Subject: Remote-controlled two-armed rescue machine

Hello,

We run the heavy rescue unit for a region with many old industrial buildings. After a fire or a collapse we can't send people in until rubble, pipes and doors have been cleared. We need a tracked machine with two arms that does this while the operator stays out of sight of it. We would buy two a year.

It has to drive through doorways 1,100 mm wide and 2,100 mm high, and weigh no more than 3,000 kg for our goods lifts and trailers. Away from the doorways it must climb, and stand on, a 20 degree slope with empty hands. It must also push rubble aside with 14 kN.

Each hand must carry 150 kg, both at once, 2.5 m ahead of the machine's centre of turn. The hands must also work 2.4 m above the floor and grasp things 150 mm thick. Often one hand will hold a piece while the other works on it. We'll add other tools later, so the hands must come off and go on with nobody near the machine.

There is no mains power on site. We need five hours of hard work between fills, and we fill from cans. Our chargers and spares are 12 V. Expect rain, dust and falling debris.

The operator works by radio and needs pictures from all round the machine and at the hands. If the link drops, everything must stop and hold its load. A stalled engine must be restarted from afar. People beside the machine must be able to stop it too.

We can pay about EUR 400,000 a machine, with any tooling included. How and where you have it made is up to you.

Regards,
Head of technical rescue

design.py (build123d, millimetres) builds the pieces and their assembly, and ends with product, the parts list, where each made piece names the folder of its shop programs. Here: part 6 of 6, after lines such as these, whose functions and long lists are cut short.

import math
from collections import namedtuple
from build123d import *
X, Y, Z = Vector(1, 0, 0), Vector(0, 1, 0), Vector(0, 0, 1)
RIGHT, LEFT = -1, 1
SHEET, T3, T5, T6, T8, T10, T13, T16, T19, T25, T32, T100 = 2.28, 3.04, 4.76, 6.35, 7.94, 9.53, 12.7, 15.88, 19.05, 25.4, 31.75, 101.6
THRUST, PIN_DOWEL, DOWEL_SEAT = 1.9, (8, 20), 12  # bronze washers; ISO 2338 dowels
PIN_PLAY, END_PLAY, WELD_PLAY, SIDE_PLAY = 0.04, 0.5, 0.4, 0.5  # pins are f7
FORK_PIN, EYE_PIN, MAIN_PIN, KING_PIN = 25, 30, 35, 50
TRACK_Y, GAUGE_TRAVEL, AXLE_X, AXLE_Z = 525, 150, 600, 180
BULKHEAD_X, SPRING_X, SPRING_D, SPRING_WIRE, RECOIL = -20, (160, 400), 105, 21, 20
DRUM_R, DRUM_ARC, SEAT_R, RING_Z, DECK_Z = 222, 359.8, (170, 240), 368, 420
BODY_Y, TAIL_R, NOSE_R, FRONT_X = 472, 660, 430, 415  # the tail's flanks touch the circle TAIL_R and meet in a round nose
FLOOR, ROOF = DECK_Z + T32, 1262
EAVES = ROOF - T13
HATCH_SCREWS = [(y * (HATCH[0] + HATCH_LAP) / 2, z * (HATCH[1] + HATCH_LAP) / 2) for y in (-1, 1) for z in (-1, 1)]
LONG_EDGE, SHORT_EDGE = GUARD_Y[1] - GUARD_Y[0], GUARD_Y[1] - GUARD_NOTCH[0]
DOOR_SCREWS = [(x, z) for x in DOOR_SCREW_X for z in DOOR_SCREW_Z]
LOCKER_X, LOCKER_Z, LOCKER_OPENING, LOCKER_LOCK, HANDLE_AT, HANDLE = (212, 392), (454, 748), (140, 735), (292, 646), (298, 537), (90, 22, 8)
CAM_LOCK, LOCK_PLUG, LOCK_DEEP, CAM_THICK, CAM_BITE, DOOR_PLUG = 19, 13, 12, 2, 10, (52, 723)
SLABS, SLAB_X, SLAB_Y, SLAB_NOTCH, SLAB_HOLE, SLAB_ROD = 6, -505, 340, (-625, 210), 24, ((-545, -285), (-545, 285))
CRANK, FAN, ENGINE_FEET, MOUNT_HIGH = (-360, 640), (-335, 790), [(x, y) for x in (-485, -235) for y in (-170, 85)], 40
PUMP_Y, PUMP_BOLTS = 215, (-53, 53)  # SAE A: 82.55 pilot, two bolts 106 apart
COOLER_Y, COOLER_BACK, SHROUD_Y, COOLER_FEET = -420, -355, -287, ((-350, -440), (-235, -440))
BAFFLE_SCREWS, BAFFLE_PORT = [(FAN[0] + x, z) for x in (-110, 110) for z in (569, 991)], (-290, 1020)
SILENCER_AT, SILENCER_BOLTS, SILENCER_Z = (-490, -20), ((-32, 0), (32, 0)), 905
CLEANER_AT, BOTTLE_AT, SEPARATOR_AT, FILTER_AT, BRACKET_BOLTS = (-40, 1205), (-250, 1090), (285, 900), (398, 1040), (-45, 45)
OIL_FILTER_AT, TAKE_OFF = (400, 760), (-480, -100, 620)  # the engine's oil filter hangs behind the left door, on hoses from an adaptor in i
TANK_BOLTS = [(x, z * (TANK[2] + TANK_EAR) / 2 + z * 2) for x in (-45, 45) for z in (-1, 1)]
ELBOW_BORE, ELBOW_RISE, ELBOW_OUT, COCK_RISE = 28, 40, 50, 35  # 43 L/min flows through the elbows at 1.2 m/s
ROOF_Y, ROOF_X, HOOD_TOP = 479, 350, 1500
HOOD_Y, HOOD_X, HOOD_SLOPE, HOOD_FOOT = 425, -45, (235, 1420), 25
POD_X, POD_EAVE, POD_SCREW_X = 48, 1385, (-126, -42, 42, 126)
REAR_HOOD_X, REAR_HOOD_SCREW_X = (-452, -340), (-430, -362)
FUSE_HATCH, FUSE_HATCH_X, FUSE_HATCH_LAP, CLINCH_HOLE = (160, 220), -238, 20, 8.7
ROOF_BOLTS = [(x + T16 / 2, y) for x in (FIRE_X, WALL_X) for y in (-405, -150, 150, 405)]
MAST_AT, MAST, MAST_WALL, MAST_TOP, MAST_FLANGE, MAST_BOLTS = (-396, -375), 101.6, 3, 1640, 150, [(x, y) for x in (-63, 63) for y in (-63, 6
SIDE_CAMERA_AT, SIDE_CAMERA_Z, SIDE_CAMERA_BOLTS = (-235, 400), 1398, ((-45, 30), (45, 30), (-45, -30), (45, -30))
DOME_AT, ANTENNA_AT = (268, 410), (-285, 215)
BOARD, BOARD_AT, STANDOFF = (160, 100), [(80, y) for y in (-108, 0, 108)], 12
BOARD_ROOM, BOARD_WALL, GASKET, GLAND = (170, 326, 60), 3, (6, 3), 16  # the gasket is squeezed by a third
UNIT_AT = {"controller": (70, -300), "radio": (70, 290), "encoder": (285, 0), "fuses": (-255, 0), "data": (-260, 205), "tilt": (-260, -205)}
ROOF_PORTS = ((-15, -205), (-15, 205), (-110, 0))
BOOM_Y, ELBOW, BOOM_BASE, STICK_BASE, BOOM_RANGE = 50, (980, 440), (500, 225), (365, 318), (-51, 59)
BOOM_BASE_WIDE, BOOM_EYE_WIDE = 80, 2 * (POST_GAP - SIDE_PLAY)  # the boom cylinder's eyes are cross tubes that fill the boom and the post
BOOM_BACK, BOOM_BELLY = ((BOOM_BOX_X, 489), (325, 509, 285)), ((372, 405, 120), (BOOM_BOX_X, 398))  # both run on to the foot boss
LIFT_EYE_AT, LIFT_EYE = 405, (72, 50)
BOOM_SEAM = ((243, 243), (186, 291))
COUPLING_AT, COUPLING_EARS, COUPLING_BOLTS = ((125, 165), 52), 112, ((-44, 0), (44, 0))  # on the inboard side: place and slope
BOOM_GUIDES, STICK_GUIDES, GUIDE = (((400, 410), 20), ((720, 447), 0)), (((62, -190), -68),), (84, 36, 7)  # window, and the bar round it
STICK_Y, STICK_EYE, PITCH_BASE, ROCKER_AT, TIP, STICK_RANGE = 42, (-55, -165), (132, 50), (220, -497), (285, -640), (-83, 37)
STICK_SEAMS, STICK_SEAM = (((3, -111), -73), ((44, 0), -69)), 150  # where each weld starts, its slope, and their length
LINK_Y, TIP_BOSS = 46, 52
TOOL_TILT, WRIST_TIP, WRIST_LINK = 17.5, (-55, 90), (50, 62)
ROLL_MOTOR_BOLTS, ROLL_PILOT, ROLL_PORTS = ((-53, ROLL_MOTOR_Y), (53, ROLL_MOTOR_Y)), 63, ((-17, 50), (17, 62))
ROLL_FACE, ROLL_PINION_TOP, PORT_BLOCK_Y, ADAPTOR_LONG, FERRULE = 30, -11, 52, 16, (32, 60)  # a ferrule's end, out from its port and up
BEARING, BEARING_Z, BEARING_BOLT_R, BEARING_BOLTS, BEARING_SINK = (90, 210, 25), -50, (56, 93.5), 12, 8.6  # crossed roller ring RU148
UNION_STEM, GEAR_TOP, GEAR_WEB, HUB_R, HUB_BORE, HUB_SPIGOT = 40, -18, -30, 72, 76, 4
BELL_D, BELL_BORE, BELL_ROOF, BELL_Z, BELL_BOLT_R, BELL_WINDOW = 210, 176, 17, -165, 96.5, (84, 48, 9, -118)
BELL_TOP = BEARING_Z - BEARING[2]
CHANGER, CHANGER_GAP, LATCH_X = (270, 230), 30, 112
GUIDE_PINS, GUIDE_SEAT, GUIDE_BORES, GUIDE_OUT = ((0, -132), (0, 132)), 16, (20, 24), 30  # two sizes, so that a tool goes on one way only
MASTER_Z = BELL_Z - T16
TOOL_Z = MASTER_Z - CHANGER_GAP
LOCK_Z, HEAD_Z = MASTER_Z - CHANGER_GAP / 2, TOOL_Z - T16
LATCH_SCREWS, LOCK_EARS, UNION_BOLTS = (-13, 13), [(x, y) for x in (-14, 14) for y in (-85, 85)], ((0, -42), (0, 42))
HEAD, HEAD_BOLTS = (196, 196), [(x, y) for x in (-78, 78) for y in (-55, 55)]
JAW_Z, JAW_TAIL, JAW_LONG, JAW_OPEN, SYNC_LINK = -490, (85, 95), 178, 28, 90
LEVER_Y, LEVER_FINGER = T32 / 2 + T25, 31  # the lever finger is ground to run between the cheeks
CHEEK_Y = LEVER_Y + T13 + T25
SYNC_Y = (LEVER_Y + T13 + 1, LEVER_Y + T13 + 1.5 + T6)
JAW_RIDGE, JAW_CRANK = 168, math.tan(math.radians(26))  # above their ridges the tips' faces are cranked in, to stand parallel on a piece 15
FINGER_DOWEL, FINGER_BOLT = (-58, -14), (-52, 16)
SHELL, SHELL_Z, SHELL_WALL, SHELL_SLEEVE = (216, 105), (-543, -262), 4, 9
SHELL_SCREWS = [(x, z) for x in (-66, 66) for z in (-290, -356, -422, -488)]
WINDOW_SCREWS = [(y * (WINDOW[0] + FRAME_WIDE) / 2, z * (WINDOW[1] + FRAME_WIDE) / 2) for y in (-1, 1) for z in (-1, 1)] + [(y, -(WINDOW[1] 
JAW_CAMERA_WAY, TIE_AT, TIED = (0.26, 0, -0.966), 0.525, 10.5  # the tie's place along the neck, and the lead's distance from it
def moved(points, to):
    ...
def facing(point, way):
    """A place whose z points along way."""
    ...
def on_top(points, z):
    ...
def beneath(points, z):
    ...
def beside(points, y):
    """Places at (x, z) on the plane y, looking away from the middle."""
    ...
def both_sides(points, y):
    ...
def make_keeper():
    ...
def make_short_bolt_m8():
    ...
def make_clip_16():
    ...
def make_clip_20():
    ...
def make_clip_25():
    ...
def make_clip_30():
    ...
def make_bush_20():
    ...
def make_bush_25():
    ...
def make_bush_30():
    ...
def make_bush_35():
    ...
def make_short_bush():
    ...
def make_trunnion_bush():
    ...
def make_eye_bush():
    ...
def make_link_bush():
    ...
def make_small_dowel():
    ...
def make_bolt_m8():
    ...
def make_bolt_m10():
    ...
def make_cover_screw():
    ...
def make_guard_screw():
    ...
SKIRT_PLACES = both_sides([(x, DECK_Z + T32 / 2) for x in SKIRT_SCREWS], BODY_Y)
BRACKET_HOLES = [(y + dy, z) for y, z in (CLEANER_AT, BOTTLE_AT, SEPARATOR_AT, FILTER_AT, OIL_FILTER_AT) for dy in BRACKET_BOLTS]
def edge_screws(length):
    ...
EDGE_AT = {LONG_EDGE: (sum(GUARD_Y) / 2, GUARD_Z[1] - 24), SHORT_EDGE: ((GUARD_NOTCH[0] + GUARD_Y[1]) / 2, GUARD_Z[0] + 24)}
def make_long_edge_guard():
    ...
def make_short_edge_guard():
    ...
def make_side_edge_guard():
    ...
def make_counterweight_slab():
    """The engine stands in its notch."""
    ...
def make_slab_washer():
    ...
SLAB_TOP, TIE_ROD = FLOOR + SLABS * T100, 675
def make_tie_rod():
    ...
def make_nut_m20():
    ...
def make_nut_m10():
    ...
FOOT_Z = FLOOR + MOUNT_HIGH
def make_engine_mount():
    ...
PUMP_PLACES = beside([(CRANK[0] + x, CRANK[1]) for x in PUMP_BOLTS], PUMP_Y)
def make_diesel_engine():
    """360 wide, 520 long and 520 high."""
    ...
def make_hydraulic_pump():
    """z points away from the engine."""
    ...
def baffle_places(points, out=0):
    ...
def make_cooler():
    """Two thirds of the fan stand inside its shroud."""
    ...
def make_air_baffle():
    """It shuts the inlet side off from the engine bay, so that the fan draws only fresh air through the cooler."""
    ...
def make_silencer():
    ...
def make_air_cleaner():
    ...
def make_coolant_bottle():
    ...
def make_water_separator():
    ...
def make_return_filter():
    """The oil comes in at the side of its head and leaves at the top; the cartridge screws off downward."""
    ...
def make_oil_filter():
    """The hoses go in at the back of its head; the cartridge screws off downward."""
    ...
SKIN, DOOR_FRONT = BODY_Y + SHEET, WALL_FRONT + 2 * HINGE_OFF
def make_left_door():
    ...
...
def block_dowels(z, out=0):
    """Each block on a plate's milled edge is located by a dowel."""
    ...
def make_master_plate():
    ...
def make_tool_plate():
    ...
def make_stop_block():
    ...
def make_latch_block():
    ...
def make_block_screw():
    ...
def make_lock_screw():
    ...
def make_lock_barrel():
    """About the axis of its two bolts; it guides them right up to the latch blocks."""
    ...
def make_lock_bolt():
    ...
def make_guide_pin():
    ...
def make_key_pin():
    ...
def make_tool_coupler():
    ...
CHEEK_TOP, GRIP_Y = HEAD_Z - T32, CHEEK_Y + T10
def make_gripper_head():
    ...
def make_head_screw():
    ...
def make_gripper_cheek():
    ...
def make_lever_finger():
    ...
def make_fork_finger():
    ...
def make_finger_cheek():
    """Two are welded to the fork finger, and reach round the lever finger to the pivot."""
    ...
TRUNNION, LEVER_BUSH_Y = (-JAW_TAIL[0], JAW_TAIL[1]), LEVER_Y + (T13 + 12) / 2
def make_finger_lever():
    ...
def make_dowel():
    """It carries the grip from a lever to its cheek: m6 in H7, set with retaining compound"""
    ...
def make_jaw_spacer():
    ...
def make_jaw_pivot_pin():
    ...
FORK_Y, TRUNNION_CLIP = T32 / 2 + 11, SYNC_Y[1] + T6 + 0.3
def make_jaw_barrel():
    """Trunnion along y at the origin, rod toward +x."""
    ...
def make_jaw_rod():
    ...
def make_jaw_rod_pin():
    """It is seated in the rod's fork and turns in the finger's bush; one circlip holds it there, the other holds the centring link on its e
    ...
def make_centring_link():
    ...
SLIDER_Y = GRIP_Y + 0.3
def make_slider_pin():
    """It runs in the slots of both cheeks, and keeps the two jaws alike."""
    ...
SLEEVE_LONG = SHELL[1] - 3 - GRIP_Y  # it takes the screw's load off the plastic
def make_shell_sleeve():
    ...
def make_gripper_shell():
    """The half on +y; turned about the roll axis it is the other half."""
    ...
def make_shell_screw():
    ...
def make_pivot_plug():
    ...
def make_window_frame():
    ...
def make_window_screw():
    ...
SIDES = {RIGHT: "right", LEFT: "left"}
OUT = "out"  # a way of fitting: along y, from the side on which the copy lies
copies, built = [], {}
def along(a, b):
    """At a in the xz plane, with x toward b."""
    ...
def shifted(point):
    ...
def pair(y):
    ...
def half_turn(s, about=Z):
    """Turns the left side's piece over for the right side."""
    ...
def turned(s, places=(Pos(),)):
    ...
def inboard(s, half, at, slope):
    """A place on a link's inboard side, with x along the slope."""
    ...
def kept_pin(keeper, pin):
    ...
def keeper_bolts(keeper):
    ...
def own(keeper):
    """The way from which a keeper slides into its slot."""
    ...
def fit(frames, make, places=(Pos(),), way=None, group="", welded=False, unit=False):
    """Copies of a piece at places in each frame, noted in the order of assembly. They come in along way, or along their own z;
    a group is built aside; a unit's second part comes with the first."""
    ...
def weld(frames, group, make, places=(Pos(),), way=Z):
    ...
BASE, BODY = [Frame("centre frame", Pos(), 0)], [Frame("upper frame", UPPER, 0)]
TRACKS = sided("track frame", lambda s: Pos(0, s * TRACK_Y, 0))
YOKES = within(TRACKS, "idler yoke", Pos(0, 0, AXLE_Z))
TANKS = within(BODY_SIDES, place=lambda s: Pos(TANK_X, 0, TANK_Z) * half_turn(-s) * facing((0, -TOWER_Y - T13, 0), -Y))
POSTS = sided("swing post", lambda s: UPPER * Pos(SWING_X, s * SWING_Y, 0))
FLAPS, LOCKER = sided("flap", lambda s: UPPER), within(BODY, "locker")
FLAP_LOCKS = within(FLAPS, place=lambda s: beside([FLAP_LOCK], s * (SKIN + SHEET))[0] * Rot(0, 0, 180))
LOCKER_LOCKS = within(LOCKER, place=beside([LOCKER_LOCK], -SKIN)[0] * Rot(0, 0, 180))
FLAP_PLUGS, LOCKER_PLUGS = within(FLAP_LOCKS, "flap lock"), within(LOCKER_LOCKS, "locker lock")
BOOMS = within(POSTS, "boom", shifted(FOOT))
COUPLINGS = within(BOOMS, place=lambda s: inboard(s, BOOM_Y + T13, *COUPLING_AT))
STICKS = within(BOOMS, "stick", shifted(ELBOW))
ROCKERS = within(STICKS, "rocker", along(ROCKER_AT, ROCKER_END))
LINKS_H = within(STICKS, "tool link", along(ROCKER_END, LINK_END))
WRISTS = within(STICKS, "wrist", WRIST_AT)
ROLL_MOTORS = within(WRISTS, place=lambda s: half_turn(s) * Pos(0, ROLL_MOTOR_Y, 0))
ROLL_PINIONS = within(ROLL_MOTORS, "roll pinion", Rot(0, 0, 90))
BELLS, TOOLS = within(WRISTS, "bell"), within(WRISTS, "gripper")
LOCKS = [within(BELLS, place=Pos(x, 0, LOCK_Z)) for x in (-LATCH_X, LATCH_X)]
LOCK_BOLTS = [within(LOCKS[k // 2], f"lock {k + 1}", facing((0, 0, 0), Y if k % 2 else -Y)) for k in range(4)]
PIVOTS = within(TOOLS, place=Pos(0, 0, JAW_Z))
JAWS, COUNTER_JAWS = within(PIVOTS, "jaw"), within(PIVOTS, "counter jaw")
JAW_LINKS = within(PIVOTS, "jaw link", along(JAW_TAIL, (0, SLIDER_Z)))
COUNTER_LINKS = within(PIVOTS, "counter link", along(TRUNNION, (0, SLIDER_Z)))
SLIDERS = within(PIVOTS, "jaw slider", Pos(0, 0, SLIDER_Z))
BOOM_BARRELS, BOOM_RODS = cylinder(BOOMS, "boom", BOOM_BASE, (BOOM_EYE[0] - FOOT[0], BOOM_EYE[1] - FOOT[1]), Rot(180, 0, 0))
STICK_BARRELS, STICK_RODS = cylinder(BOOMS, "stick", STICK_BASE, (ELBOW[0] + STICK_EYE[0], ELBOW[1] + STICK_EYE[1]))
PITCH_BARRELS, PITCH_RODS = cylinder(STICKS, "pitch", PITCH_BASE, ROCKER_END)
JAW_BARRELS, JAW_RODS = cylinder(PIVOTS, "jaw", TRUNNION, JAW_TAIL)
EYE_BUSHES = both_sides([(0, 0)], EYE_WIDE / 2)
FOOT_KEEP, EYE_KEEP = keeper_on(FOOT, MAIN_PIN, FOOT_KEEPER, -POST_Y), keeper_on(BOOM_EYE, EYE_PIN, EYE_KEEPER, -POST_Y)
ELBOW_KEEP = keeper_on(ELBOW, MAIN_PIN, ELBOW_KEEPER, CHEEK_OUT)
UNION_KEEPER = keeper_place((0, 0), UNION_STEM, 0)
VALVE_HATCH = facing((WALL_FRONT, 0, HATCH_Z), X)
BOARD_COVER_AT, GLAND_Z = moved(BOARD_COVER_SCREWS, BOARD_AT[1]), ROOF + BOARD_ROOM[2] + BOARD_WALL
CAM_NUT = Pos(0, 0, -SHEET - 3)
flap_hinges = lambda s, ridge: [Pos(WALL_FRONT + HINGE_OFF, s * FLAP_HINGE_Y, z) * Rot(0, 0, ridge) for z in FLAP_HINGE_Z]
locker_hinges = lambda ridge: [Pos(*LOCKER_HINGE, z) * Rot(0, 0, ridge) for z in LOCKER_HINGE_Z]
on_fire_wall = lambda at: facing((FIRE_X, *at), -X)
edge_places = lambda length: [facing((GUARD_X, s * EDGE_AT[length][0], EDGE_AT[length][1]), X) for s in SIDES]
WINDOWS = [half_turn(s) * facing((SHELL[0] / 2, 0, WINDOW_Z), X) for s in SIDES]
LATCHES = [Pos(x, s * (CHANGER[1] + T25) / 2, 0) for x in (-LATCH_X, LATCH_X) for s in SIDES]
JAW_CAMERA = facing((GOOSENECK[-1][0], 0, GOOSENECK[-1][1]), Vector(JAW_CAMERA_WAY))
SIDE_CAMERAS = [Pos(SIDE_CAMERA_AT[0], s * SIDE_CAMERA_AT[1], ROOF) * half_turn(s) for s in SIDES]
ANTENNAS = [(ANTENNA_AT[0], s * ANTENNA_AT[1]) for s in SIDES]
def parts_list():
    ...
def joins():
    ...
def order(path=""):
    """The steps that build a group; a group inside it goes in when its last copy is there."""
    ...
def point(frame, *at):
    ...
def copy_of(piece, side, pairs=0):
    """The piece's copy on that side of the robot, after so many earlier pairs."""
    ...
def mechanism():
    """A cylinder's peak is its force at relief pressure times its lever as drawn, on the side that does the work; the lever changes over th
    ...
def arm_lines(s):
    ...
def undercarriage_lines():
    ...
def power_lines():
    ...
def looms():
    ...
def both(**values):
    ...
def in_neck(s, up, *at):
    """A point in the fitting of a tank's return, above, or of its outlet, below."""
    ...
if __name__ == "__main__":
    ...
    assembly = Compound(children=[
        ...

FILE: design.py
        *fit(TANKS, make_short_bolt_m8, on_top(TANK_BOLTS, T5)),  # Short bolt M8
        *fit(BODY, make_engine_mount, on_top(ENGINE_FEET, FLOOR)),  # Engine mount
        *fit(BODY, make_diesel_engine, group="power pack"),  # Diesel engine
        *fit(BODY, make_hydraulic_pump, beside([CRANK], PUMP_Y), group="power pack"),  # Hydraulic pump
        *fit(BODY, make_bolt_m10, [p * Pos(0, 0, T10) for p in PUMP_PLACES], group="power pack"),  # Bolt M10
        *fit(BODY, make_nut_m10, on_top(ENGINE_FEET, FOOT_Z + 10)),  # Nut M10
        *fit(BODY, make_cooler, group="cooler"),  # Cooler
        *fit(BODY, make_air_baffle, way=Y, group="cooler"),  # Air baffle
        *fit(BODY, make_guard_screw, baffle_places(BAFFLE_SCREWS, SHEET), group="cooler"),  # Guard screw
        *fit(BODY, make_lead_grommet, baffle_places([BAFFLE_PORT], SHEET), group="cooler"),  # Lead grommet
        *fit(BODY, make_bolt_m10, on_top(COOLER_FEET, FLOOR + 8)),  # Bolt M10
        *fit(BODY, make_air_cleaner, [on_fire_wall(CLEANER_AT)]),  # Air cleaner
        *fit(BODY, make_coolant_bottle, [on_fire_wall(BOTTLE_AT)]),  # Coolant bottle
        *fit(BODY, make_water_separator, [on_fire_wall(SEPARATOR_AT)]),  # Water separator
        *fit(BODY, make_return_filter, [on_fire_wall(FILTER_AT)]),  # Return filter
        *fit(BODY, make_oil_filter, [on_fire_wall(OIL_FILTER_AT)], Y),  # Oil filter
        *fit(BODY, make_bolt_m8, [on_fire_wall(p) * Pos(0, 0, 8) for p in BRACKET_HOLES]),  # Bolt M8
        *fit(BODY, make_counterweight_slab, [Pos(0, 0, FLOOR + k * T100) for k in range(SLABS)]),  # Counterweight slab
        *fit(BODY, make_tie_rod, on_top(SLAB_ROD, DECK_Z + 1 + TIE_ROD)),  # Tie rod
        *fit(BODY, make_slab_washer, on_top(SLAB_ROD, SLAB_TOP)),  # Slab washer
        *fit(BODY, make_nut_m20, on_top(SLAB_ROD, SLAB_TOP + T10)),  # Nut M20
        *fit(BODY, make_silencer),  # Silencer
        *fit(BODY, make_bolt_m8, on_top(moved(SILENCER_BOLTS, SILENCER_AT), SILENCER_Z + 8)),  # Bolt M8
        # Roof
        *weld(BODY, "roof", make_roof_plate),  # Roof plate
        *weld(BODY, "roof", make_roof_rim, pair(ROOF_Y - T6 / 2), -Z),  # Roof rim
        *fit(BODY, make_bolt_m8, on_top(ROOF_BOLTS, ROOF)),  # Bolt M8
        *fit(BODY, make_roof_grommet, on_top(ROOF_PORTS, ROOF)),  # Roof grommet
        *fit(BODY, make_standoff, on_top(STANDOFFS, ROOF)),  # Standoff
        *fit(BODY, make_valve_driver_board, on_top(BOARD_AT, ROOF + STANDOFF)),  # Valve driver board
        *fit(BODY, make_board_screw, on_top(STANDOFFS, ROOF + STANDOFF + 1.6)),  # Board screw
        *fit(BODY, make_board_gasket, [BOARD_COVER]),  # Board gasket
        *fit(BODY, make_board_cover, [BOARD_COVER], group="board cover"),  # Board cover
        *fit(BODY, make_shell_sleeve, on_top(BOARD_COVER_AT, ROOF + SLEEVE_LONG), group="board cover"),  # Shell sleeve
        *fit(BODY, make_cable_gland, on_top(GLANDS, GLAND_Z), group="board cover"),  # Cable gland
        *fit(BODY, make_gland_nut, beneath(GLANDS, GLAND_Z - BOARD_WALL), group="board cover"),  # Gland nut
        *fit(BODY, make_shell_screw, on_top(BOARD_COVER_AT, ROOF + SLEEVE_LONG)),  # Shell screw
        *fit(BODY, make_controller, [Pos(*UNIT_AT["controller"], ROOF)]),  # Controller
        *fit(BODY, make_radio, [Pos(*UNIT_AT["radio"], ROOF)]),  # Radio
        *fit(BODY, make_video_encoder, [Pos(*UNIT_AT["encoder"], ROOF)]),  # Video encoder
        *fit(BODY, make_fuse_box, [Pos(*UNIT_AT["fuses"], ROOF)]),  # Fuse box
        *fit(BODY, make_data_radio, [Pos(*UNIT_AT["data"], ROOF)]),  # Data radio
        *fit(BODY, make_tilt_sensor, [Pos(*UNIT_AT["tilt"], ROOF)]),  # Tilt sensor
        *fit(BODY, make_guard_screw, on_top(UNIT_SCREWS, ROOF + 6)),  # Guard screw
        *weld(BODY, "front hood", make_front_hood),  # Front hood
        *weld(BODY, "front hood", make_front_hood_end, pair(HOOD_Y + SHEET / 2), OUT),  # Front hood end
        *weld(BODY, "front hood", make_side_pod, [Pos(POD_X + POD_HALF, 0, 0) * half_turn(s) for s in SIDES]),  # Side pod
        *weld(BODY, "front hood", make_side_pod_end, [Pos(POD_X + POD_HALF + x * (POD_HALF + SHEET / 2), 0, 0) * half_turn(s) for s in SIDES for x in (-1, 1)]),  # Side pod end
        *fit(BODY, make_loom_grommet, [LOOM_PORT], group="front hood"),  # Loom grommet
        *fit(BODY, make_cover_screw, [p * Pos(0, 0, SHEET) for p in HOOD_FRONT_SCREWS] + on_top(HOOD_REAR_SCREWS, ROOF + SHEET)),  # Cover screw
        *weld(BODY, "rear hood", make_rear_hood),  # Rear hood
        *weld(BODY, "rear hood", make_rear_hood_wall, [Pos(REAR_HOOD_X[0] + SHEET / 2, 0, 0)], -Z),  # Rear hood wall
        *weld(BODY, "rear hood", make_rear_hood_bulkhead, [Pos(REAR_HOOD_X[1] - SHEET / 2, 0, 0)], -Z),  # Rear hood bulkhead
        *weld(BODY, "rear hood", make_mast, [Pos(*MAST_AT, HOOD_TOP)]),  # Mast
        *weld(BODY, "rear hood", make_mast_flange, [Pos(*MAST_AT, MAST_TOP)]),  # Mast flange
        *fit(BODY, make_lead_grommet, [facing((REAR_HOOD_X[1], *at), X) for at in REAR_PORTS], group="rear hood"),  # Lead grommet
        *fit(BODY, make_key_switch, [facing((REAR_HOOD_X[0], *KEY_AT), -X)], group="rear hood"),  # Key switch
        *fit(BODY, make_stop_button, [facing((REAR_HOOD_X[0], *at), -X) for at in STOPS], group="rear hood"),  # Stop button
        *fit(BODY, make_panel_nut, [facing((REAR_HOOD_X[0] + SHEET + 6, *at), X) for at in (*STOPS, KEY_AT)], group="rear hood"),  # Panel nut
        *fit(BODY, make_cover_screw, both_sides(REAR_HOOD_SCREWS, ROOF_Y + SHEET)),  # Cover screw
        *fit(BODY, make_middle_hood, group="middle hood"),  # Middle hood

        *fit(BODY, make_clinch_nut, beneath(FUSE_HATCH_NUTS, HOOD_TOP - SHEET), group="middle hood"),  # Clinch nut
        *fit(BODY, make_lead_grommet, CAMERA_PORTS, group="middle hood"),  # Lead grommet
        *fit(BODY, make_antenna_dome, on_top(ANTENNAS, HOOD_TOP), group="middle hood"),  # Antenna dome
        *fit(BODY, make_thin_nut_m16, beneath(ANTENNAS, HOOD_TOP - SHEET), group="middle hood"),  # Thin nut M16
        *fit(BODY, make_cover_screw, on_top(MID_HOOD_SCREWS, ROOF + SHEET)),  # Cover screw
        *fit(BODY, make_cover_screw, both_sides(POD_SCREWS, POD_Y)),  # Cover screw
        *fit(BODY, make_fuse_hatch, [Pos(FUSE_HATCH_X, 0, HOOD_TOP)]),  # Fuse hatch
        *fit(BODY, make_cover_screw, on_top(FUSE_HATCH_NUTS, HOOD_TOP + SHEET)),  # Cover screw
        *fit(BODY, make_side_camera, SIDE_CAMERAS),  # Side camera
        *fit(BODY, make_guard_screw, on_top(SIDE_CAMERA_SCREWS, ROOF + 6)),  # Guard screw
        *fit(BODY, make_work_lamp, [p * Pos(0, -30, SIDE_CAMERA_Z - ROOF + 105) for p in SIDE_CAMERAS]),  # Work lamp
        *fit(BODY, make_mast_camera, [Pos(*MAST_AT, MAST_TOP + T6)]),  # Mast camera
        *fit(BODY, make_cover_screw, on_top(moved(MAST_BOLTS, MAST_AT), MAST_TOP + T6 + 6)),  # Cover screw
        *fit(BODY, make_dome_camera, beneath([(DOME_AT[0], s * DOME_AT[1]) for s in SIDES], EAVES)),  # Dome camera
        # Doors and guards
        *fit(BODY, make_valve_hatch, [VALVE_HATCH]),  # Valve hatch
        *fit(BODY, make_cover_screw, [VALVE_HATCH * p for p in on_top(HATCH_SCREWS, SHEET)]),  # Cover screw
        *fit(BODY, make_tail_cover, way=-X),  # Tail cover
        *fit(BODY, make_right_door, way=-Y),  # Right door
        *fit(BODY, make_left_door, way=Y),  # Left door
        *fit(BODY, make_cover_screw, both_sides(DOOR_SCREWS + TAIL_SCREWS, SKIN)),  # Cover screw
        *fit(BODY, make_door_plug, both_sides([DOOR_PLUG], SKIN)),  # Door plug
        *weld(FLAPS[:1], "flap", make_right_filler_flap),  # Right filler flap
        *weld(FLAPS[1:], "flap", make_left_filler_flap),  # Left filler flap
        *weld(FLAPS, "flap", make_hinge_socket, lambda s: flap_hinges(s, 0), -X),  # Hinge socket
        *fit(FLAP_LOCKS, make_cam_lock, group="flap"),  # Cam lock
        *fit(FLAP_PLUGS, make_lock_plug, group="flap", unit=True),  # Lock plug
        *fit(FLAP_LOCKS, make_cam_lock_nut, [CAM_NUT], -Z, "flap"),  # Cam lock nut
        *fit(FLAP_PLUGS, make_flap_cam, way=-Z, group="flap"),  # Flap cam
        *weld(LOCKER, "locker", make_locker_cover),  # Locker cover
        *weld(LOCKER, "locker", make_hinge_socket, locker_hinges(180), X),  # Hinge socket
        *weld(LOCKER, "locker", make_locker_handle, beside([HANDLE_AT], -SKIN), -Y),  # Locker handle
        *fit(LOCKER_LOCKS, make_cam_lock, group="locker"),  # Cam lock
        *fit(LOCKER_PLUGS, make_lock_plug, group="locker", unit=True),  # Lock plug
        *fit(LOCKER_LOCKS, make_cam_lock_nut, [CAM_NUT], -Z, "locker"),  # Cam lock nut
        *fit(LOCKER_PLUGS, make_locker_cam, way=-Z, group="locker"),  # Locker cam
        *fit(BODY, make_side_edge_guard, [p * Pos(0, 0, DECK_Z + T32 / 2) for p in pair(BODY_Y + T6 / 2)], OUT),  # Side edge guard
        *fit(BODY, make_long_edge_guard, edge_places(LONG_EDGE)),  # Long edge guard
        *fit(BODY, make_short_edge_guard, edge_places(SHORT_EDGE)),  # Short edge guard
        *fit(BODY, make_guard_screw, [p * Pos(0, 0, T6) for p in SKIRT_PLACES]),  # Guard screw
        *fit(BODY, make_cover_screw, [p * q for n in EDGE_AT for p in edge_places(n) for q in on_top(edge_screws(n), T5)]),  # Cover screw
        # Booms
        *weld(BOOMS, "boom", make_boom_belly),  # Boom belly
        *weld(BOOMS, "boom", make_boom_side, pair(BOOM_Y - T6 / 2), OUT),  # Boom side
        *weld(BOOMS, "boom", make_boom_cap),  # Boom cap
        *weld(BOOMS, "boom", make_foot_boss, beside([(0, 0)], -BOSS_Y), None),  # Foot boss
        *weld(BOOMS, "boom", make_short_eye_boss, both_sides([BOOM_BASE], BOSS_Y), None),  # Short eye boss
        *weld(BOOMS, "boom", make_eye_boss, both_sides([STICK_BASE], BOSS_Y), None),  # Eye boss
        *weld(BOOMS, "boom", make_boom_back),  # Boom back
        *weld(BOOMS, "boom", make_lifting_eye, [along(BACK_FOOT, BOOM_BACK[1]) * Pos(LIFT_EYE_AT, 0, 0)], None),  # Lifting eye
        *weld(BOOMS, "boom", make_seam_strap, [along(*BOOM_SEAM) * p for p in pair(BOOM_Y + SHEET / 2)], OUT),  # Seam strap
        *weld(BOOMS, "boom", make_elbow_cheek, pair(BOOM_Y + T13 / 2)[:1], OUT),  # Elbow cheek
        *weld(BOOMS, "boom", make_elbow_keeper_cheek, pair(BOOM_Y + T13 / 2)[1:], OUT),  # Elbow keeper cheek
        *weld(BOOMS, "boom", make_hose_guide, lambda s: [inboard(s, BOOM_Y, *at) for at in BOOM_GUIDES], None),  # Hose guide
        *weld(BOOMS, "boom", make_coupling_pad, lambda s: [inboard(s, BOOM_Y, *COUPLING_AT)], None),  # Coupling pad
        *fit(COUPLINGS, make_multi_coupling, group="boom"),  # Multi coupling
        *fit(COUPLINGS, make_bolt_m8, on_top(COUPLING_BOLTS, 14), group="boom"),  # Bolt M8
        *fit(BOOMS, make_bush_35, both_sides([(0, 0)], BOSS_Y), group="boom"),  # Bush 35
        *fit(POSTS, make_foot_pin, [kept_pin(FOOT_KEEP, MAIN_PIN)]),  # Foot pin
        *fit(POSTS, make_keeper, [FOOT_KEEP], own(FOOT_KEEP)),  # Keeper
        *fit(POSTS, make_short_bolt_m8, keeper_bolts(FOOT_KEEP)),  # Short bolt M8
        *fit(BOOM_BARRELS, make_boom_barrel, group="boom cylinder"),  # Boom barrel
        *fit(BOOM_RODS, make_boom_rod, group="boom cylinder", unit=True),  # Boom rod
        *fit(BOOM_BARRELS, make_bush_30, both_sides([(0, 0)], BOOM_BASE_WIDE / 2), group="boom cylinder"),  # Bush 30
        *fit(BOOM_RODS, make_bush_30, both_sides([(0, 0)], BOOM_EYE_WIDE / 2), group="boom cylinder"),  # Bush 30
        *fit(POSTS, make_post_eye_pin, [kept_pin(EYE_KEEP, EYE_PIN)]),  # Post eye pin
        *fit(POSTS, make_keeper, [EYE_KEEP], own(EYE_KEEP)),  # Keeper
        *fit(POSTS, make_short_bolt_m8, keeper_bolts(EYE_KEEP)),  # Short bolt M8
        *fit(STICK_BARRELS, make_stick_barrel, group="stick cylinder"),  # Stick barrel
        *fit(STICK_RODS, make_stick_rod, group="stick cylinder", unit=True),  # Stick rod
        *fit(STICK_BARRELS, make_eye_bush, EYE_BUSHES, group="stick cylinder"),  # Eye bush
        *fit(STICK_RODS, make_eye_bush, EYE_BUSHES, group="stick cylinder"),  # Eye bush
        *fit(BOOMS, make_eye_pin, beside([BOOM_BASE, STICK_BASE], -BOSS_Y)),  # Eye pin
        *fit(BOOMS, make_clip_30, beside([BOOM_BASE, STICK_BASE], BOSS_Y + END_PLAY)),  # Clip 30
        # Sticks and tool linkages
        *weld(STICKS, "stick", make_stick_rear),  # Stick rear
        *weld(STICKS, "stick", make_stick_side, pair(STICK_Y - T6 / 2), OUT),  # Stick side
        *weld(STICKS, "stick", make_elbow_boss, beside([(0, 0)], SIDE_PLAY - BOOM_Y), None),  # Elbow boss
        *weld(STICKS, "stick", make_tip_boss, beside([ROCKER_AT, TIP], SIDE_PLAY - LINK_Y), None),  # Tip boss
        *weld(STICKS, "stick", make_eye_boss, both_sides([STICK_EYE, PITCH_BASE], BOSS_Y), None),  # Eye boss
        *weld(STICKS, "stick", make_stick_front, way=X),  # Stick front
        *weld(STICKS, "stick", make_stick_seam_strap, [shifted(at) * Rot(0, -slope, 0) * p for at, slope in STICK_SEAMS for p in pair(STICK_Y + SHEET / 2)], OUT),  # Stick seam strap
        *weld(STICKS, "stick", make_hose_guide, lambda s: [inboard(s, STICK_Y, *at) for at in STICK_GUIDES], None),  # Hose guide
        *fit(STICKS, make_bush_35, both_sides([(0, 0)], BOOM_Y - SIDE_PLAY), group="stick"),  # Bush 35
        *fit(STICKS, make_bush_30, both_sides([ROCKER_AT, TIP], LINK_Y - SIDE_PLAY), group="stick"),  # Bush 30
        *fit(BOOMS, make_elbow_pin, [kept_pin(ELBOW_KEEP, MAIN_PIN)]),  # Elbow pin
        *fit(BOOMS, make_keeper, [ELBOW_KEEP], own(ELBOW_KEEP)),  # Keeper
        *fit(BOOMS, make_short_bolt_m8, keeper_bolts(ELBOW_KEEP)),  # Short bolt M8
        *fit(PITCH_BARRELS, make_pitch_barrel, group="pitch cylinder"),  # Pitch barrel
        *fit(PITCH_RODS, make_pitch_rod, group="pitch cylinder", unit=True),  # Pitch rod
        *fit(PITCH_BARRELS, make_eye_bush, EYE_BUSHES, group="pitch cylinder"),  # Eye bush
        *fit(PITCH_RODS, make_eye_bush, EYE_BUSHES, group="pitch cylinder"),  # Eye bush
        *fit(STICKS, make_eye_pin, beside([STICK_EYE, PITCH_BASE], -BOSS_Y)),  # Eye pin
        *fit(STICKS, make_clip_30, beside([STICK_EYE, PITCH_BASE], BOSS_Y + END_PLAY)),  # Clip 30
        *weld(LINKS_H, "tool link", make_link_web),  # Link web
        *weld(LINKS_H, "tool link", make_link_side, pair(LINK_INSIDE + T19 / 2), OUT),  # Link side
        *fit(LINKS_H, make_link_bush, both_sides([(0, 0), (LINK_LONG, 0)], LINK_INSIDE + (T19 + 15) / 2), group="tool link"),  # Link bush
        *fit(ROCKERS, make_rocker, pair(LINK_Y + T13 / 2), OUT),  # Rocker
        *fit(ROCKERS, make_link_pin, beside([(0, 0), (ROCKER_LONG, 0)], -LINK_GRIP / 2)),  # Link pin
        *fit(ROCKERS, make_clip_30, beside([(0, 0), (ROCKER_LONG, 0)], LINK_GRIP / 2 + END_PLAY)),  # Clip 30
        # Wrists
        *weld(WRISTS, "wrist", make_wrist_plate, lambda s: [Pos(0, 0, -T16 / 2) * half_turn(s, X)]),  # Wrist plate
        *weld(WRISTS, "wrist", make_wrist_ear, pair(LINK_Y + T13 / 2)),  # Wrist ear
        *fit(WRISTS, make_small_dowel, lambda s: turned(s, on_top(HOUSING_DOWELS, -T16 - PIN_DOWEL[1] / 2)), -Z, "wrist"),  # Small dowel
        *fit(WRISTS, make_roll_housing, turned, -Z, "wrist"),  # Roll housing
        *fit(WRISTS, make_gear_guard, turned, -Z, "wrist"),  # Gear guard
        *fit(WRISTS, make_gear_guard_screw, lambda s: turned(s, beneath(GEAR_GUARD_SCREWS, -T16 - 3)), group="wrist"),  # Gear guard screw
        *fit(WRISTS, make_roll_bearing_outer_ring, group="wrist/bearing"),  # Roll bearing outer ring
        *fit(BELLS, make_roll_bearing_inner_ring, group="wrist/bearing", unit=True),  # Roll bearing inner ring
        *fit(BELLS, make_roll_gear, group="wrist/bearing"),  # Roll gear
        *fit(BELLS, make_screw_m8, on_top(GEAR_BOLTS, GEAR_WEB), group="wrist/bearing"),  # Screw M8
        *fit(WRISTS, make_outer_ring_screw, lambda s: turned(s, beneath(OUTER_BOLTS, BELL_TOP + BEARING_SINK)), group="wrist"),  # Outer ring screw
        *fit(BELLS, make_wrist_bell, way=-Z, group="wrist"),  # Wrist bell
        *fit(BELLS, make_screw_m8, beneath(INNER_BOLTS, BELL_TOP - BELL_ROOF), group="wrist"),  # Screw M8
        *fit(BELLS, make_rotary_union_body, way=-Z, group="wrist"),  # Rotary union body
        *fit(WRISTS, make_rotary_union_stem, group="wrist", unit=True),  # Rotary union stem
        *fit(WRISTS, make_keeper, [UNION_KEEPER], X, "wrist"),  # Keeper
        *fit(WRISTS, make_short_bolt_m8, keeper_bolts(UNION_KEEPER), group="wrist"),  # Short bolt M8
        *fit(BELLS, make_master_plate, way=-Z, group="wrist"),  # Master plate
        *fit(BELLS, make_screw_m8, beneath([*BELL_BOLTS, *UNION_BOLTS], MASTER_Z), group="wrist"),  # Screw M8
        *fit(BELLS, make_guide_pin, on_top(GUIDE_PINS[:1], MASTER_Z), -Z, "wrist"),  # Guide pin
        *fit(BELLS, make_key_pin, on_top(GUIDE_PINS[1:], MASTER_Z), -Z, "wrist"),  # Key pin
        *fit(BELLS, make_small_end_washer, on_top(GUIDE_PINS, BELL_Z), group="wrist"),  # Small end washer
        *fit(BELLS, make_guard_screw, on_top(GUIDE_PINS, BELL_Z + T3), group="wrist"),  # Guard screw
        *fit(LOCKS[0], make_lock_barrel, way=-Z, group="wrist"),  # Lock barrel
        *fit(LOCK_BOLTS[0], make_lock_bolt, group="wrist", unit=True),  # Lock bolt
        *fit(LOCK_BOLTS[1], make_lock_bolt, group="wrist", unit=True),  # Lock bolt
        *fit(LOCKS[1], make_lock_barrel, way=-Z, group="wrist"),  # Lock barrel
        *fit(LOCK_BOLTS[2], make_lock_bolt, group="wrist", unit=True),  # Lock bolt
        *fit(LOCK_BOLTS[3], make_lock_bolt, group="wrist", unit=True),  # Lock bolt
        *fit(BELLS, make_lock_screw, on_top(LOCK_SCREWS, BELL_Z), group="wrist"),  # Lock screw
        *fit(BELLS, make_small_dowel, block_dowels(MASTER_Z, -DOWEL_SEAT), group="wrist"),  # Small dowel
        *fit(BELLS, make_stop_block, LATCHES, OUT, "wrist"),  # Stop block
        *fit(BELLS, make_block_screw, both_sides([(x, MASTER_Z + T16 / 2) for x in LATCH_POINTS], CHANGER[1] / 2 + T25), group="wrist"),  # Block screw
        *fit(WRISTS, make_link_pin, beside([WRIST_TIP, WRIST_LINK], -LINK_GRIP / 2)),  # Link pin
        *fit(WRISTS, make_clip_30, beside([WRIST_TIP, WRIST_LINK], LINK_GRIP / 2 + END_PLAY)),  # Clip 30
        *fit(ROLL_MOTORS, make_roll_motor, group="roll drive"),  # Roll motor
        *fit(ROLL_PINIONS, make_roll_shaft, group="roll drive", unit=True),  # Roll shaft
        *fit(ROLL_PINIONS, make_roll_pinion, [Pos(0, 0, ROLL_PINION_TOP - ROLL_FACE)], -Z, "roll drive"),  # Roll pinion
        *fit(ROLL_PINIONS, make_roll_pinion_washer, beneath([(0, 0)], ROLL_PINION_TOP - ROLL_FACE), group="roll drive"),  # Roll pinion washer
        *fit(ROLL_PINIONS, make_guard_screw, beneath([(0, 0)], ROLL_PINION_TOP - ROLL_FACE - T3), group="roll drive"),  # Guard screw
        *fit(ROLL_MOTORS, make_screw_m8, on_top([(x, 0) for x, _ in ROLL_MOTOR_BOLTS], 12)),  # Screw M8
        *fit(ROLL_MOTORS, make_port_adaptor, beside(ROLL_PORTS, PORT_BLOCK_Y)),  # Port adaptor
        *fit(ROLL_MOTORS, make_hose_elbow, beside(ROLL_PORTS, PORT_BLOCK_Y)),  # Hose elbow
        *fit(WRISTS, make_gooseneck, way=-Z),  # Gooseneck
        *fit(WRISTS, make_wrist_camera, [JAW_CAMERA], unit=True),  # Wrist camera
        *fit(WRISTS, make_cable_tie, [Plane(along_neck(TIE_AT, 0), x_dir=(neck_path() % TIE_AT).cross(Y), z_dir=neck_path() % TIE_AT).location]),  # Cable tie
        # Grippers
        *weld(TOOLS, "gripper", make_gripper_head),  # Gripper head
        *weld(TOOLS, "gripper", make_gripper_cheek, pair(CHEEK_Y + T10 / 2), -Z),  # Gripper cheek
        *fit(TOOLS, make_tool_plate, group="gripper"),  # Tool plate
        *fit(TOOLS, make_head_screw, on_top(HEAD_BOLTS, TOOL_Z), group="gripper"),  # Head screw
        *fit(TOOLS, make_tool_coupler, way=-Z, group="gripper"),  # Tool coupler
        *fit(TOOLS, make_bolt_m8, beneath(UNION_BOLTS, HEAD_Z - 14), group="gripper"),  # Bolt M8
        *weld(COUNTER_JAWS, "gripper/jaws/fork", make_fork_finger, [Plane.XZ.location]),  # Fork finger
        *weld(COUNTER_JAWS, "gripper/jaws/fork", make_finger_cheek, pair(LEVER_Y - T25 / 2), OUT),  # Finger cheek
        *fit(COUNTER_JAWS, make_bush_25, both_sides([(0, 0)], LEVER_Y - 0.2), group="gripper/jaws/fork"),  # Bush 25
        *fit(COUNTER_JAWS, make_dowel, both_sides([FINGER_DOWEL], LEVER_Y - 18), group="gripper/jaws/fork"),  # Dowel
        *fit(JAW_BARRELS, make_jaw_barrel, group="gripper/jaws"),  # Jaw barrel
        *fit(JAW_RODS, make_jaw_rod, group="gripper/jaws", unit=True),  # Jaw rod
        *fit(COUNTER_JAWS, make_finger_lever, pair(LEVER_Y + T13 / 2)[:1], group="gripper/jaws/near lever"),  # Finger lever
        *fit(COUNTER_JAWS, make_short_bush, beside([(0, 0)], -LEVER_BUSH_Y), group="gripper/jaws/near lever"),  # Short bush
        *fit(COUNTER_JAWS, make_trunnion_bush, beside([TRUNNION], -LEVER_BUSH_Y), group="gripper/jaws/near lever"),  # Trunnion bush
        *fit(COUNTER_JAWS, make_finger_lever, pair(LEVER_Y + T13 / 2)[1:], group="gripper/jaws/far lever"),  # Finger lever
        *fit(COUNTER_JAWS, make_short_bush, beside([(0, 0)], LEVER_BUSH_Y), group="gripper/jaws/far lever"),  # Short bush
        *fit(COUNTER_JAWS, make_trunnion_bush, beside([TRUNNION], LEVER_BUSH_Y), group="gripper/jaws/far lever"),  # Trunnion bush
        *fit(COUNTER_JAWS, make_bolt_m10, both_sides([FINGER_BOLT], LEVER_Y + T13), group="gripper/jaws"),  # Bolt M10
        *fit(JAWS, make_lever_finger, [Plane.XZ.location], Z, "gripper/jaws/finger"),  # Lever finger
        *fit(JAWS, make_bush_25, beside([(0, 0)], 12.5), group="gripper/jaws/finger"),  # Bush 25
        *fit(JAWS, make_bush_20, beside([JAW_TAIL], 15), group="gripper/jaws/finger"),  # Bush 20
        *fit(JAW_RODS, make_jaw_rod_pin, beside([(0, 0)], -FORK_Y), group="gripper/jaws"),  # Jaw rod pin
        *fit(JAW_RODS, make_clip_20, beside([(0, 0)], FORK_Y + END_PLAY), group="gripper/jaws"),  # Clip 20
        *fit(JAW_LINKS, make_centring_link, [Pos(0, SYNC_Y[0] + T6 / 2, 0)], OUT, "gripper/jaws"),  # Centring link
        *fit(JAW_RODS, make_clip_16, beside([(0, 0)], SYNC_Y[0] - 0.2 + T6 + END_PLAY), group="gripper/jaws"),  # Clip 16
        *fit(COUNTER_LINKS, make_centring_link, [Pos(0, SYNC_Y[1] + T6 / 2, 0)], OUT, "gripper/jaws"),  # Centring link
        *fit(JAW_BARRELS, make_clip_16, beside([(0, 0)], TRUNNION_CLIP), group="gripper/jaws"),  # Clip 16
        *fit(PIVOTS, make_jaw_spacer, both_sides([(0, 0)], CHEEK_Y - 0.3), X, "gripper"),  # Jaw spacer
        *fit(PIVOTS, make_jaw_pivot_pin, beside([(0, 0)], -GRIP_Y), group="gripper"),  # Jaw pivot pin
        *fit(PIVOTS, make_clip_25, beside([(0, 0)], GRIP_Y + END_PLAY), group="gripper"),  # Clip 25
        *fit(SLIDERS, make_slider_pin, beside([(0, 0)], SLIDER_Y), group="gripper"),  # Slider pin
        *fit(SLIDERS, make_clip_16, beside([(0, 0)], -SLIDER_Y - END_PLAY), group="gripper"),  # Clip 16
        *fit(TOOLS, make_gripper_shell, way=Y, group="gripper"),  # Gripper shell
        *fit(TOOLS, make_gripper_shell, [Rot(0, 0, 180)], -Y, "gripper"),  # Gripper shell
        *fit(TOOLS, make_shell_sleeve, both_sides(SHELL_SCREWS, SHELL[1] - 3), group="gripper"),  # Shell sleeve
        *fit(TOOLS, make_shell_screw, both_sides(SHELL_SCREWS, SHELL[1] - 3), group="gripper"),  # Shell screw
        *fit(TOOLS, make_window_frame, WINDOWS, group="gripper"),  # Window frame
        *fit(TOOLS, make_window_screw, [w * p for w in WINDOWS for p in on_top(WINDOW_SCREWS, T3)], group="gripper"),  # Window screw
        *fit(TOOLS, make_pivot_plug, both_sides([(0, JAW_Z)], SHELL[1]), group="gripper"),  # Pivot plug
        *fit(TOOLS, make_small_dowel, block_dowels(HEAD_Z, -DOWEL_SEAT), group="gripper"),  # Small dowel
        *fit(TOOLS, make_latch_block, LATCHES, OUT, "gripper"),  # Latch block
        *fit(TOOLS, make_block_screw, both_sides([(x, HEAD_Z + T16 / 2) for x in LATCH_POINTS], CHANGER[1] / 2 + T25), group="gripper"),  # Block screw
    ])
    product = {
        "name": "Dual-arm tracked disaster response robot",
        "yearly": 2,
        "pieces": parts_list(),
        "bodies": {body: [c.name for c in copies if c.body == body] for body in dict.fromkeys(c.body for c in copies)},
        "joins": joins(),
        **mechanism(),
        "springs": [{"copy": copy_of("Recoil spring", f.side), "from": [t.body, point(f, SPRING_X[0], 0, 0)], "to": [f.body, point(f, SPRING_X[1], 0, 0)]} for t, f in zip(TRACKS, YOKES)],
        "tools": [{"on": copy_of("Lever finger", f.side), "at": point(f, 1, 0, -JAW_RIDGE), "payload_kg": 150} for f in JAWS],

        # Load chart, within 75% of tipping about the rollers' outer treads: 150 kg on one arm at any reach; 300 kg on both to 2.8 m ahead, or at any reach
        #   with the blade down, and to 2.5 m over the side on the wide gauge, 1.9 m on the narrow. Empty, it stands in any pose on a slope of 25 degrees
        #   on the wide gauge, and of 15 on the narrow. From the tilt sensor, the encoders and the cylinders' pressures the controller stops any move past the chart,
        #   driving included; moves back inside stay free. The chart's reaches are for level ground, and shrink as the robot tilts.
        # The controller also keeps each boom off the hood: it rises 51 degrees only straight ahead, 42 at a swing of -10 to 30, 35 at -20 to 45, and 20 beyond.
        #   It keeps each gripper off its boom's cylinder: with the stick more than 20 degrees in, the tool curls 15 at most. From the encoders it also works out
        #   where each arm and gripper is, and stops them 50 mm short of the other arm, the body, the crawlers and the blade.
        # Oil: tank, strainer, DN32 suction hose, pump, valve banks, drives, cooler, spin-on filter, tank; the travel motors' cases drain to the tank.
        #   The pump gives 43 L/min for travel, and 28 L/min at 200 bar. The pump and the fan are driven by the engine.
        #   Port relief valves: 165 bar for swing, 140 for roll; 180 bar for the pitch cylinder's head side, which leaves 1700 N m or more over its range;
        #   100 bar for the jaws, which grip with 11 kN at their ridges and open 158 mm there.
        # Grease: two nipples on the fitting panel feed the slew ring's teeth and race; both are looked at, and its screws checked, through the hole in the deck.
        # Air: in at the right door's vents, through the cooler in its baffle, past the engine, and out at the tail's vents.
        # 12 V battery rail: 40 Ah battery and 60 A alternator; 25 mm2 to the starter, and back by the engine's earth strap, the deck and the isolator;
        #   10 mm2 from the 80 A fuse on the pole to the fuse box, whose main relay the key switch holds.
        # 12 V logic rails, a fuse each: 3 A controller, radio and tilt sensor (1.3 A); 3 A data radio (0.8 A); 7.5 A scanners, wrist cameras, level senders, and the
        #   encoders and pressure sensors of all axes (3.5 A); 15 A video encoder with the roof's cameras and lamps (8 A); 7.5 A 3/2 valves (3.6 A at most).
        #   A short in a camera, lamp or arm lead leaves control and radios alive. Each cable has a keyed socket of its own; the fuses lie under the middle hood's hatch.
        #   Commands come by the radio; video, scans and states leave by Ethernet and the data radio. Each radio has an antenna of its own.
        # 12 V valve rail, 3 x 10 A: behind the valve relay, which both stop buttons, the radio's watchdog and the controller hold in series.
        #   A lost link or a fault drops only this relay: the spools centre, the brakes hold, the diesel runs on, and the operator resets it by radio.
        # 12 V engine rail, 30 A: the fuel solenoid has a relay of its own, which the key and both stop buttons hold, and which the controller can open on the operator's command.
        #   The starter relay is worked by the key or, with the key on, by the controller on the operator's command, so a stalled engine is started from afar.
        #   The level senders of both tanks report to the controller, and so to the operator.
        # Three valve driver boards in a row on one CAN line of the controller, 12 coils of 1.2 A each, one of a pair at a time; links in their plugs set the address
        #   and end the line at the last. The outer two work the arms' banks (swing, boom, stick, pitch, roll, jaws), the middle one the base's (2 tracks, 2 gauges, blade, slew).
        #   Each regulates its valves' current; where a current or an encoder disagrees with the command, the controller drops the valve relay.
        # The controller switches the three 3/2 valves: the base's lets the pilot oil on, and each arm's draws that arm's four lock bolts together.
        # Brakes: spring brakes in the travel, slew and roll motors, holding valves on the cylinders; the working oil opens them.
        # Encoders and pressure sensors: the arms' through the wrapped bundles, the undercarriage's through the rotary joint's slip ring, all to the controller.
        # The leads of the cylinders' and roll motors' encoders, lock sensors and 3/2 valves run in the sleeve of a hose or loom beside them
        "cables": [*arm_lines(RIGHT), *arm_lines(LEFT), *undercarriage_lines(), *power_lines(), *looms()],
        "order": order(),
        "tolerances": {"together": [["Wrist plate", "Roll housing"]]},  # their two dowel holes are reamed through both, with the housing centred on the union's bore
        "show": [
            {"move": {"blade": -15, "slew": 0, **both(track=360, gauge=0, swing=0, boom=-25, stick=-30, pitch=0, roll=0, jaw=JAW_OPEN)}, "seconds": 1.5},
            {"move": {"right swing": 20, "right boom": 15, "right stick": -35, "right pitch": 5, "left swing": 10, "left pitch": -45, "left roll": 90}, "seconds": 1.5},
            {"move": both(jaw=3), "seconds": 0.6},
            {"move": {"slew": -45, "right boom": -35, "right pitch": -30, "right roll": -90, "left swing": 35}, "seconds": 1.6},
            {"move": {"blade": 0, **both(jaw=JAW_OPEN, gauge=GAUGE_TRAVEL)}, "seconds": 1},
        ],
        "spec": {
            "grams": 2500000,
            "volts": 12,
            "loads": [{"on": "Lever finger-1", "newtons": 1500, "way": [0, 0, -1]}, {"on": "Cutting edge-1", "newtons": 14000, "way": [-1, 0, 0]}],
            "flows": [  # through each tank, from its return to its outlet
                {"of": "diesel", "bar": 0, "in": in_neck(RIGHT, 1, 0, 0, 25), "out": in_neck(RIGHT, -1, 0, -28, COCK_RISE), "bore": 6},
                {"of": "oil", "bar": 0, "in": in_neck(LEFT, 1, ELBOW_OUT - 8, 0, ELBOW_RISE), "out": in_neck(LEFT, -1, ELBOW_OUT - 8, 0, ELBOW_RISE), "bore": 27},
            ],
        },
    }
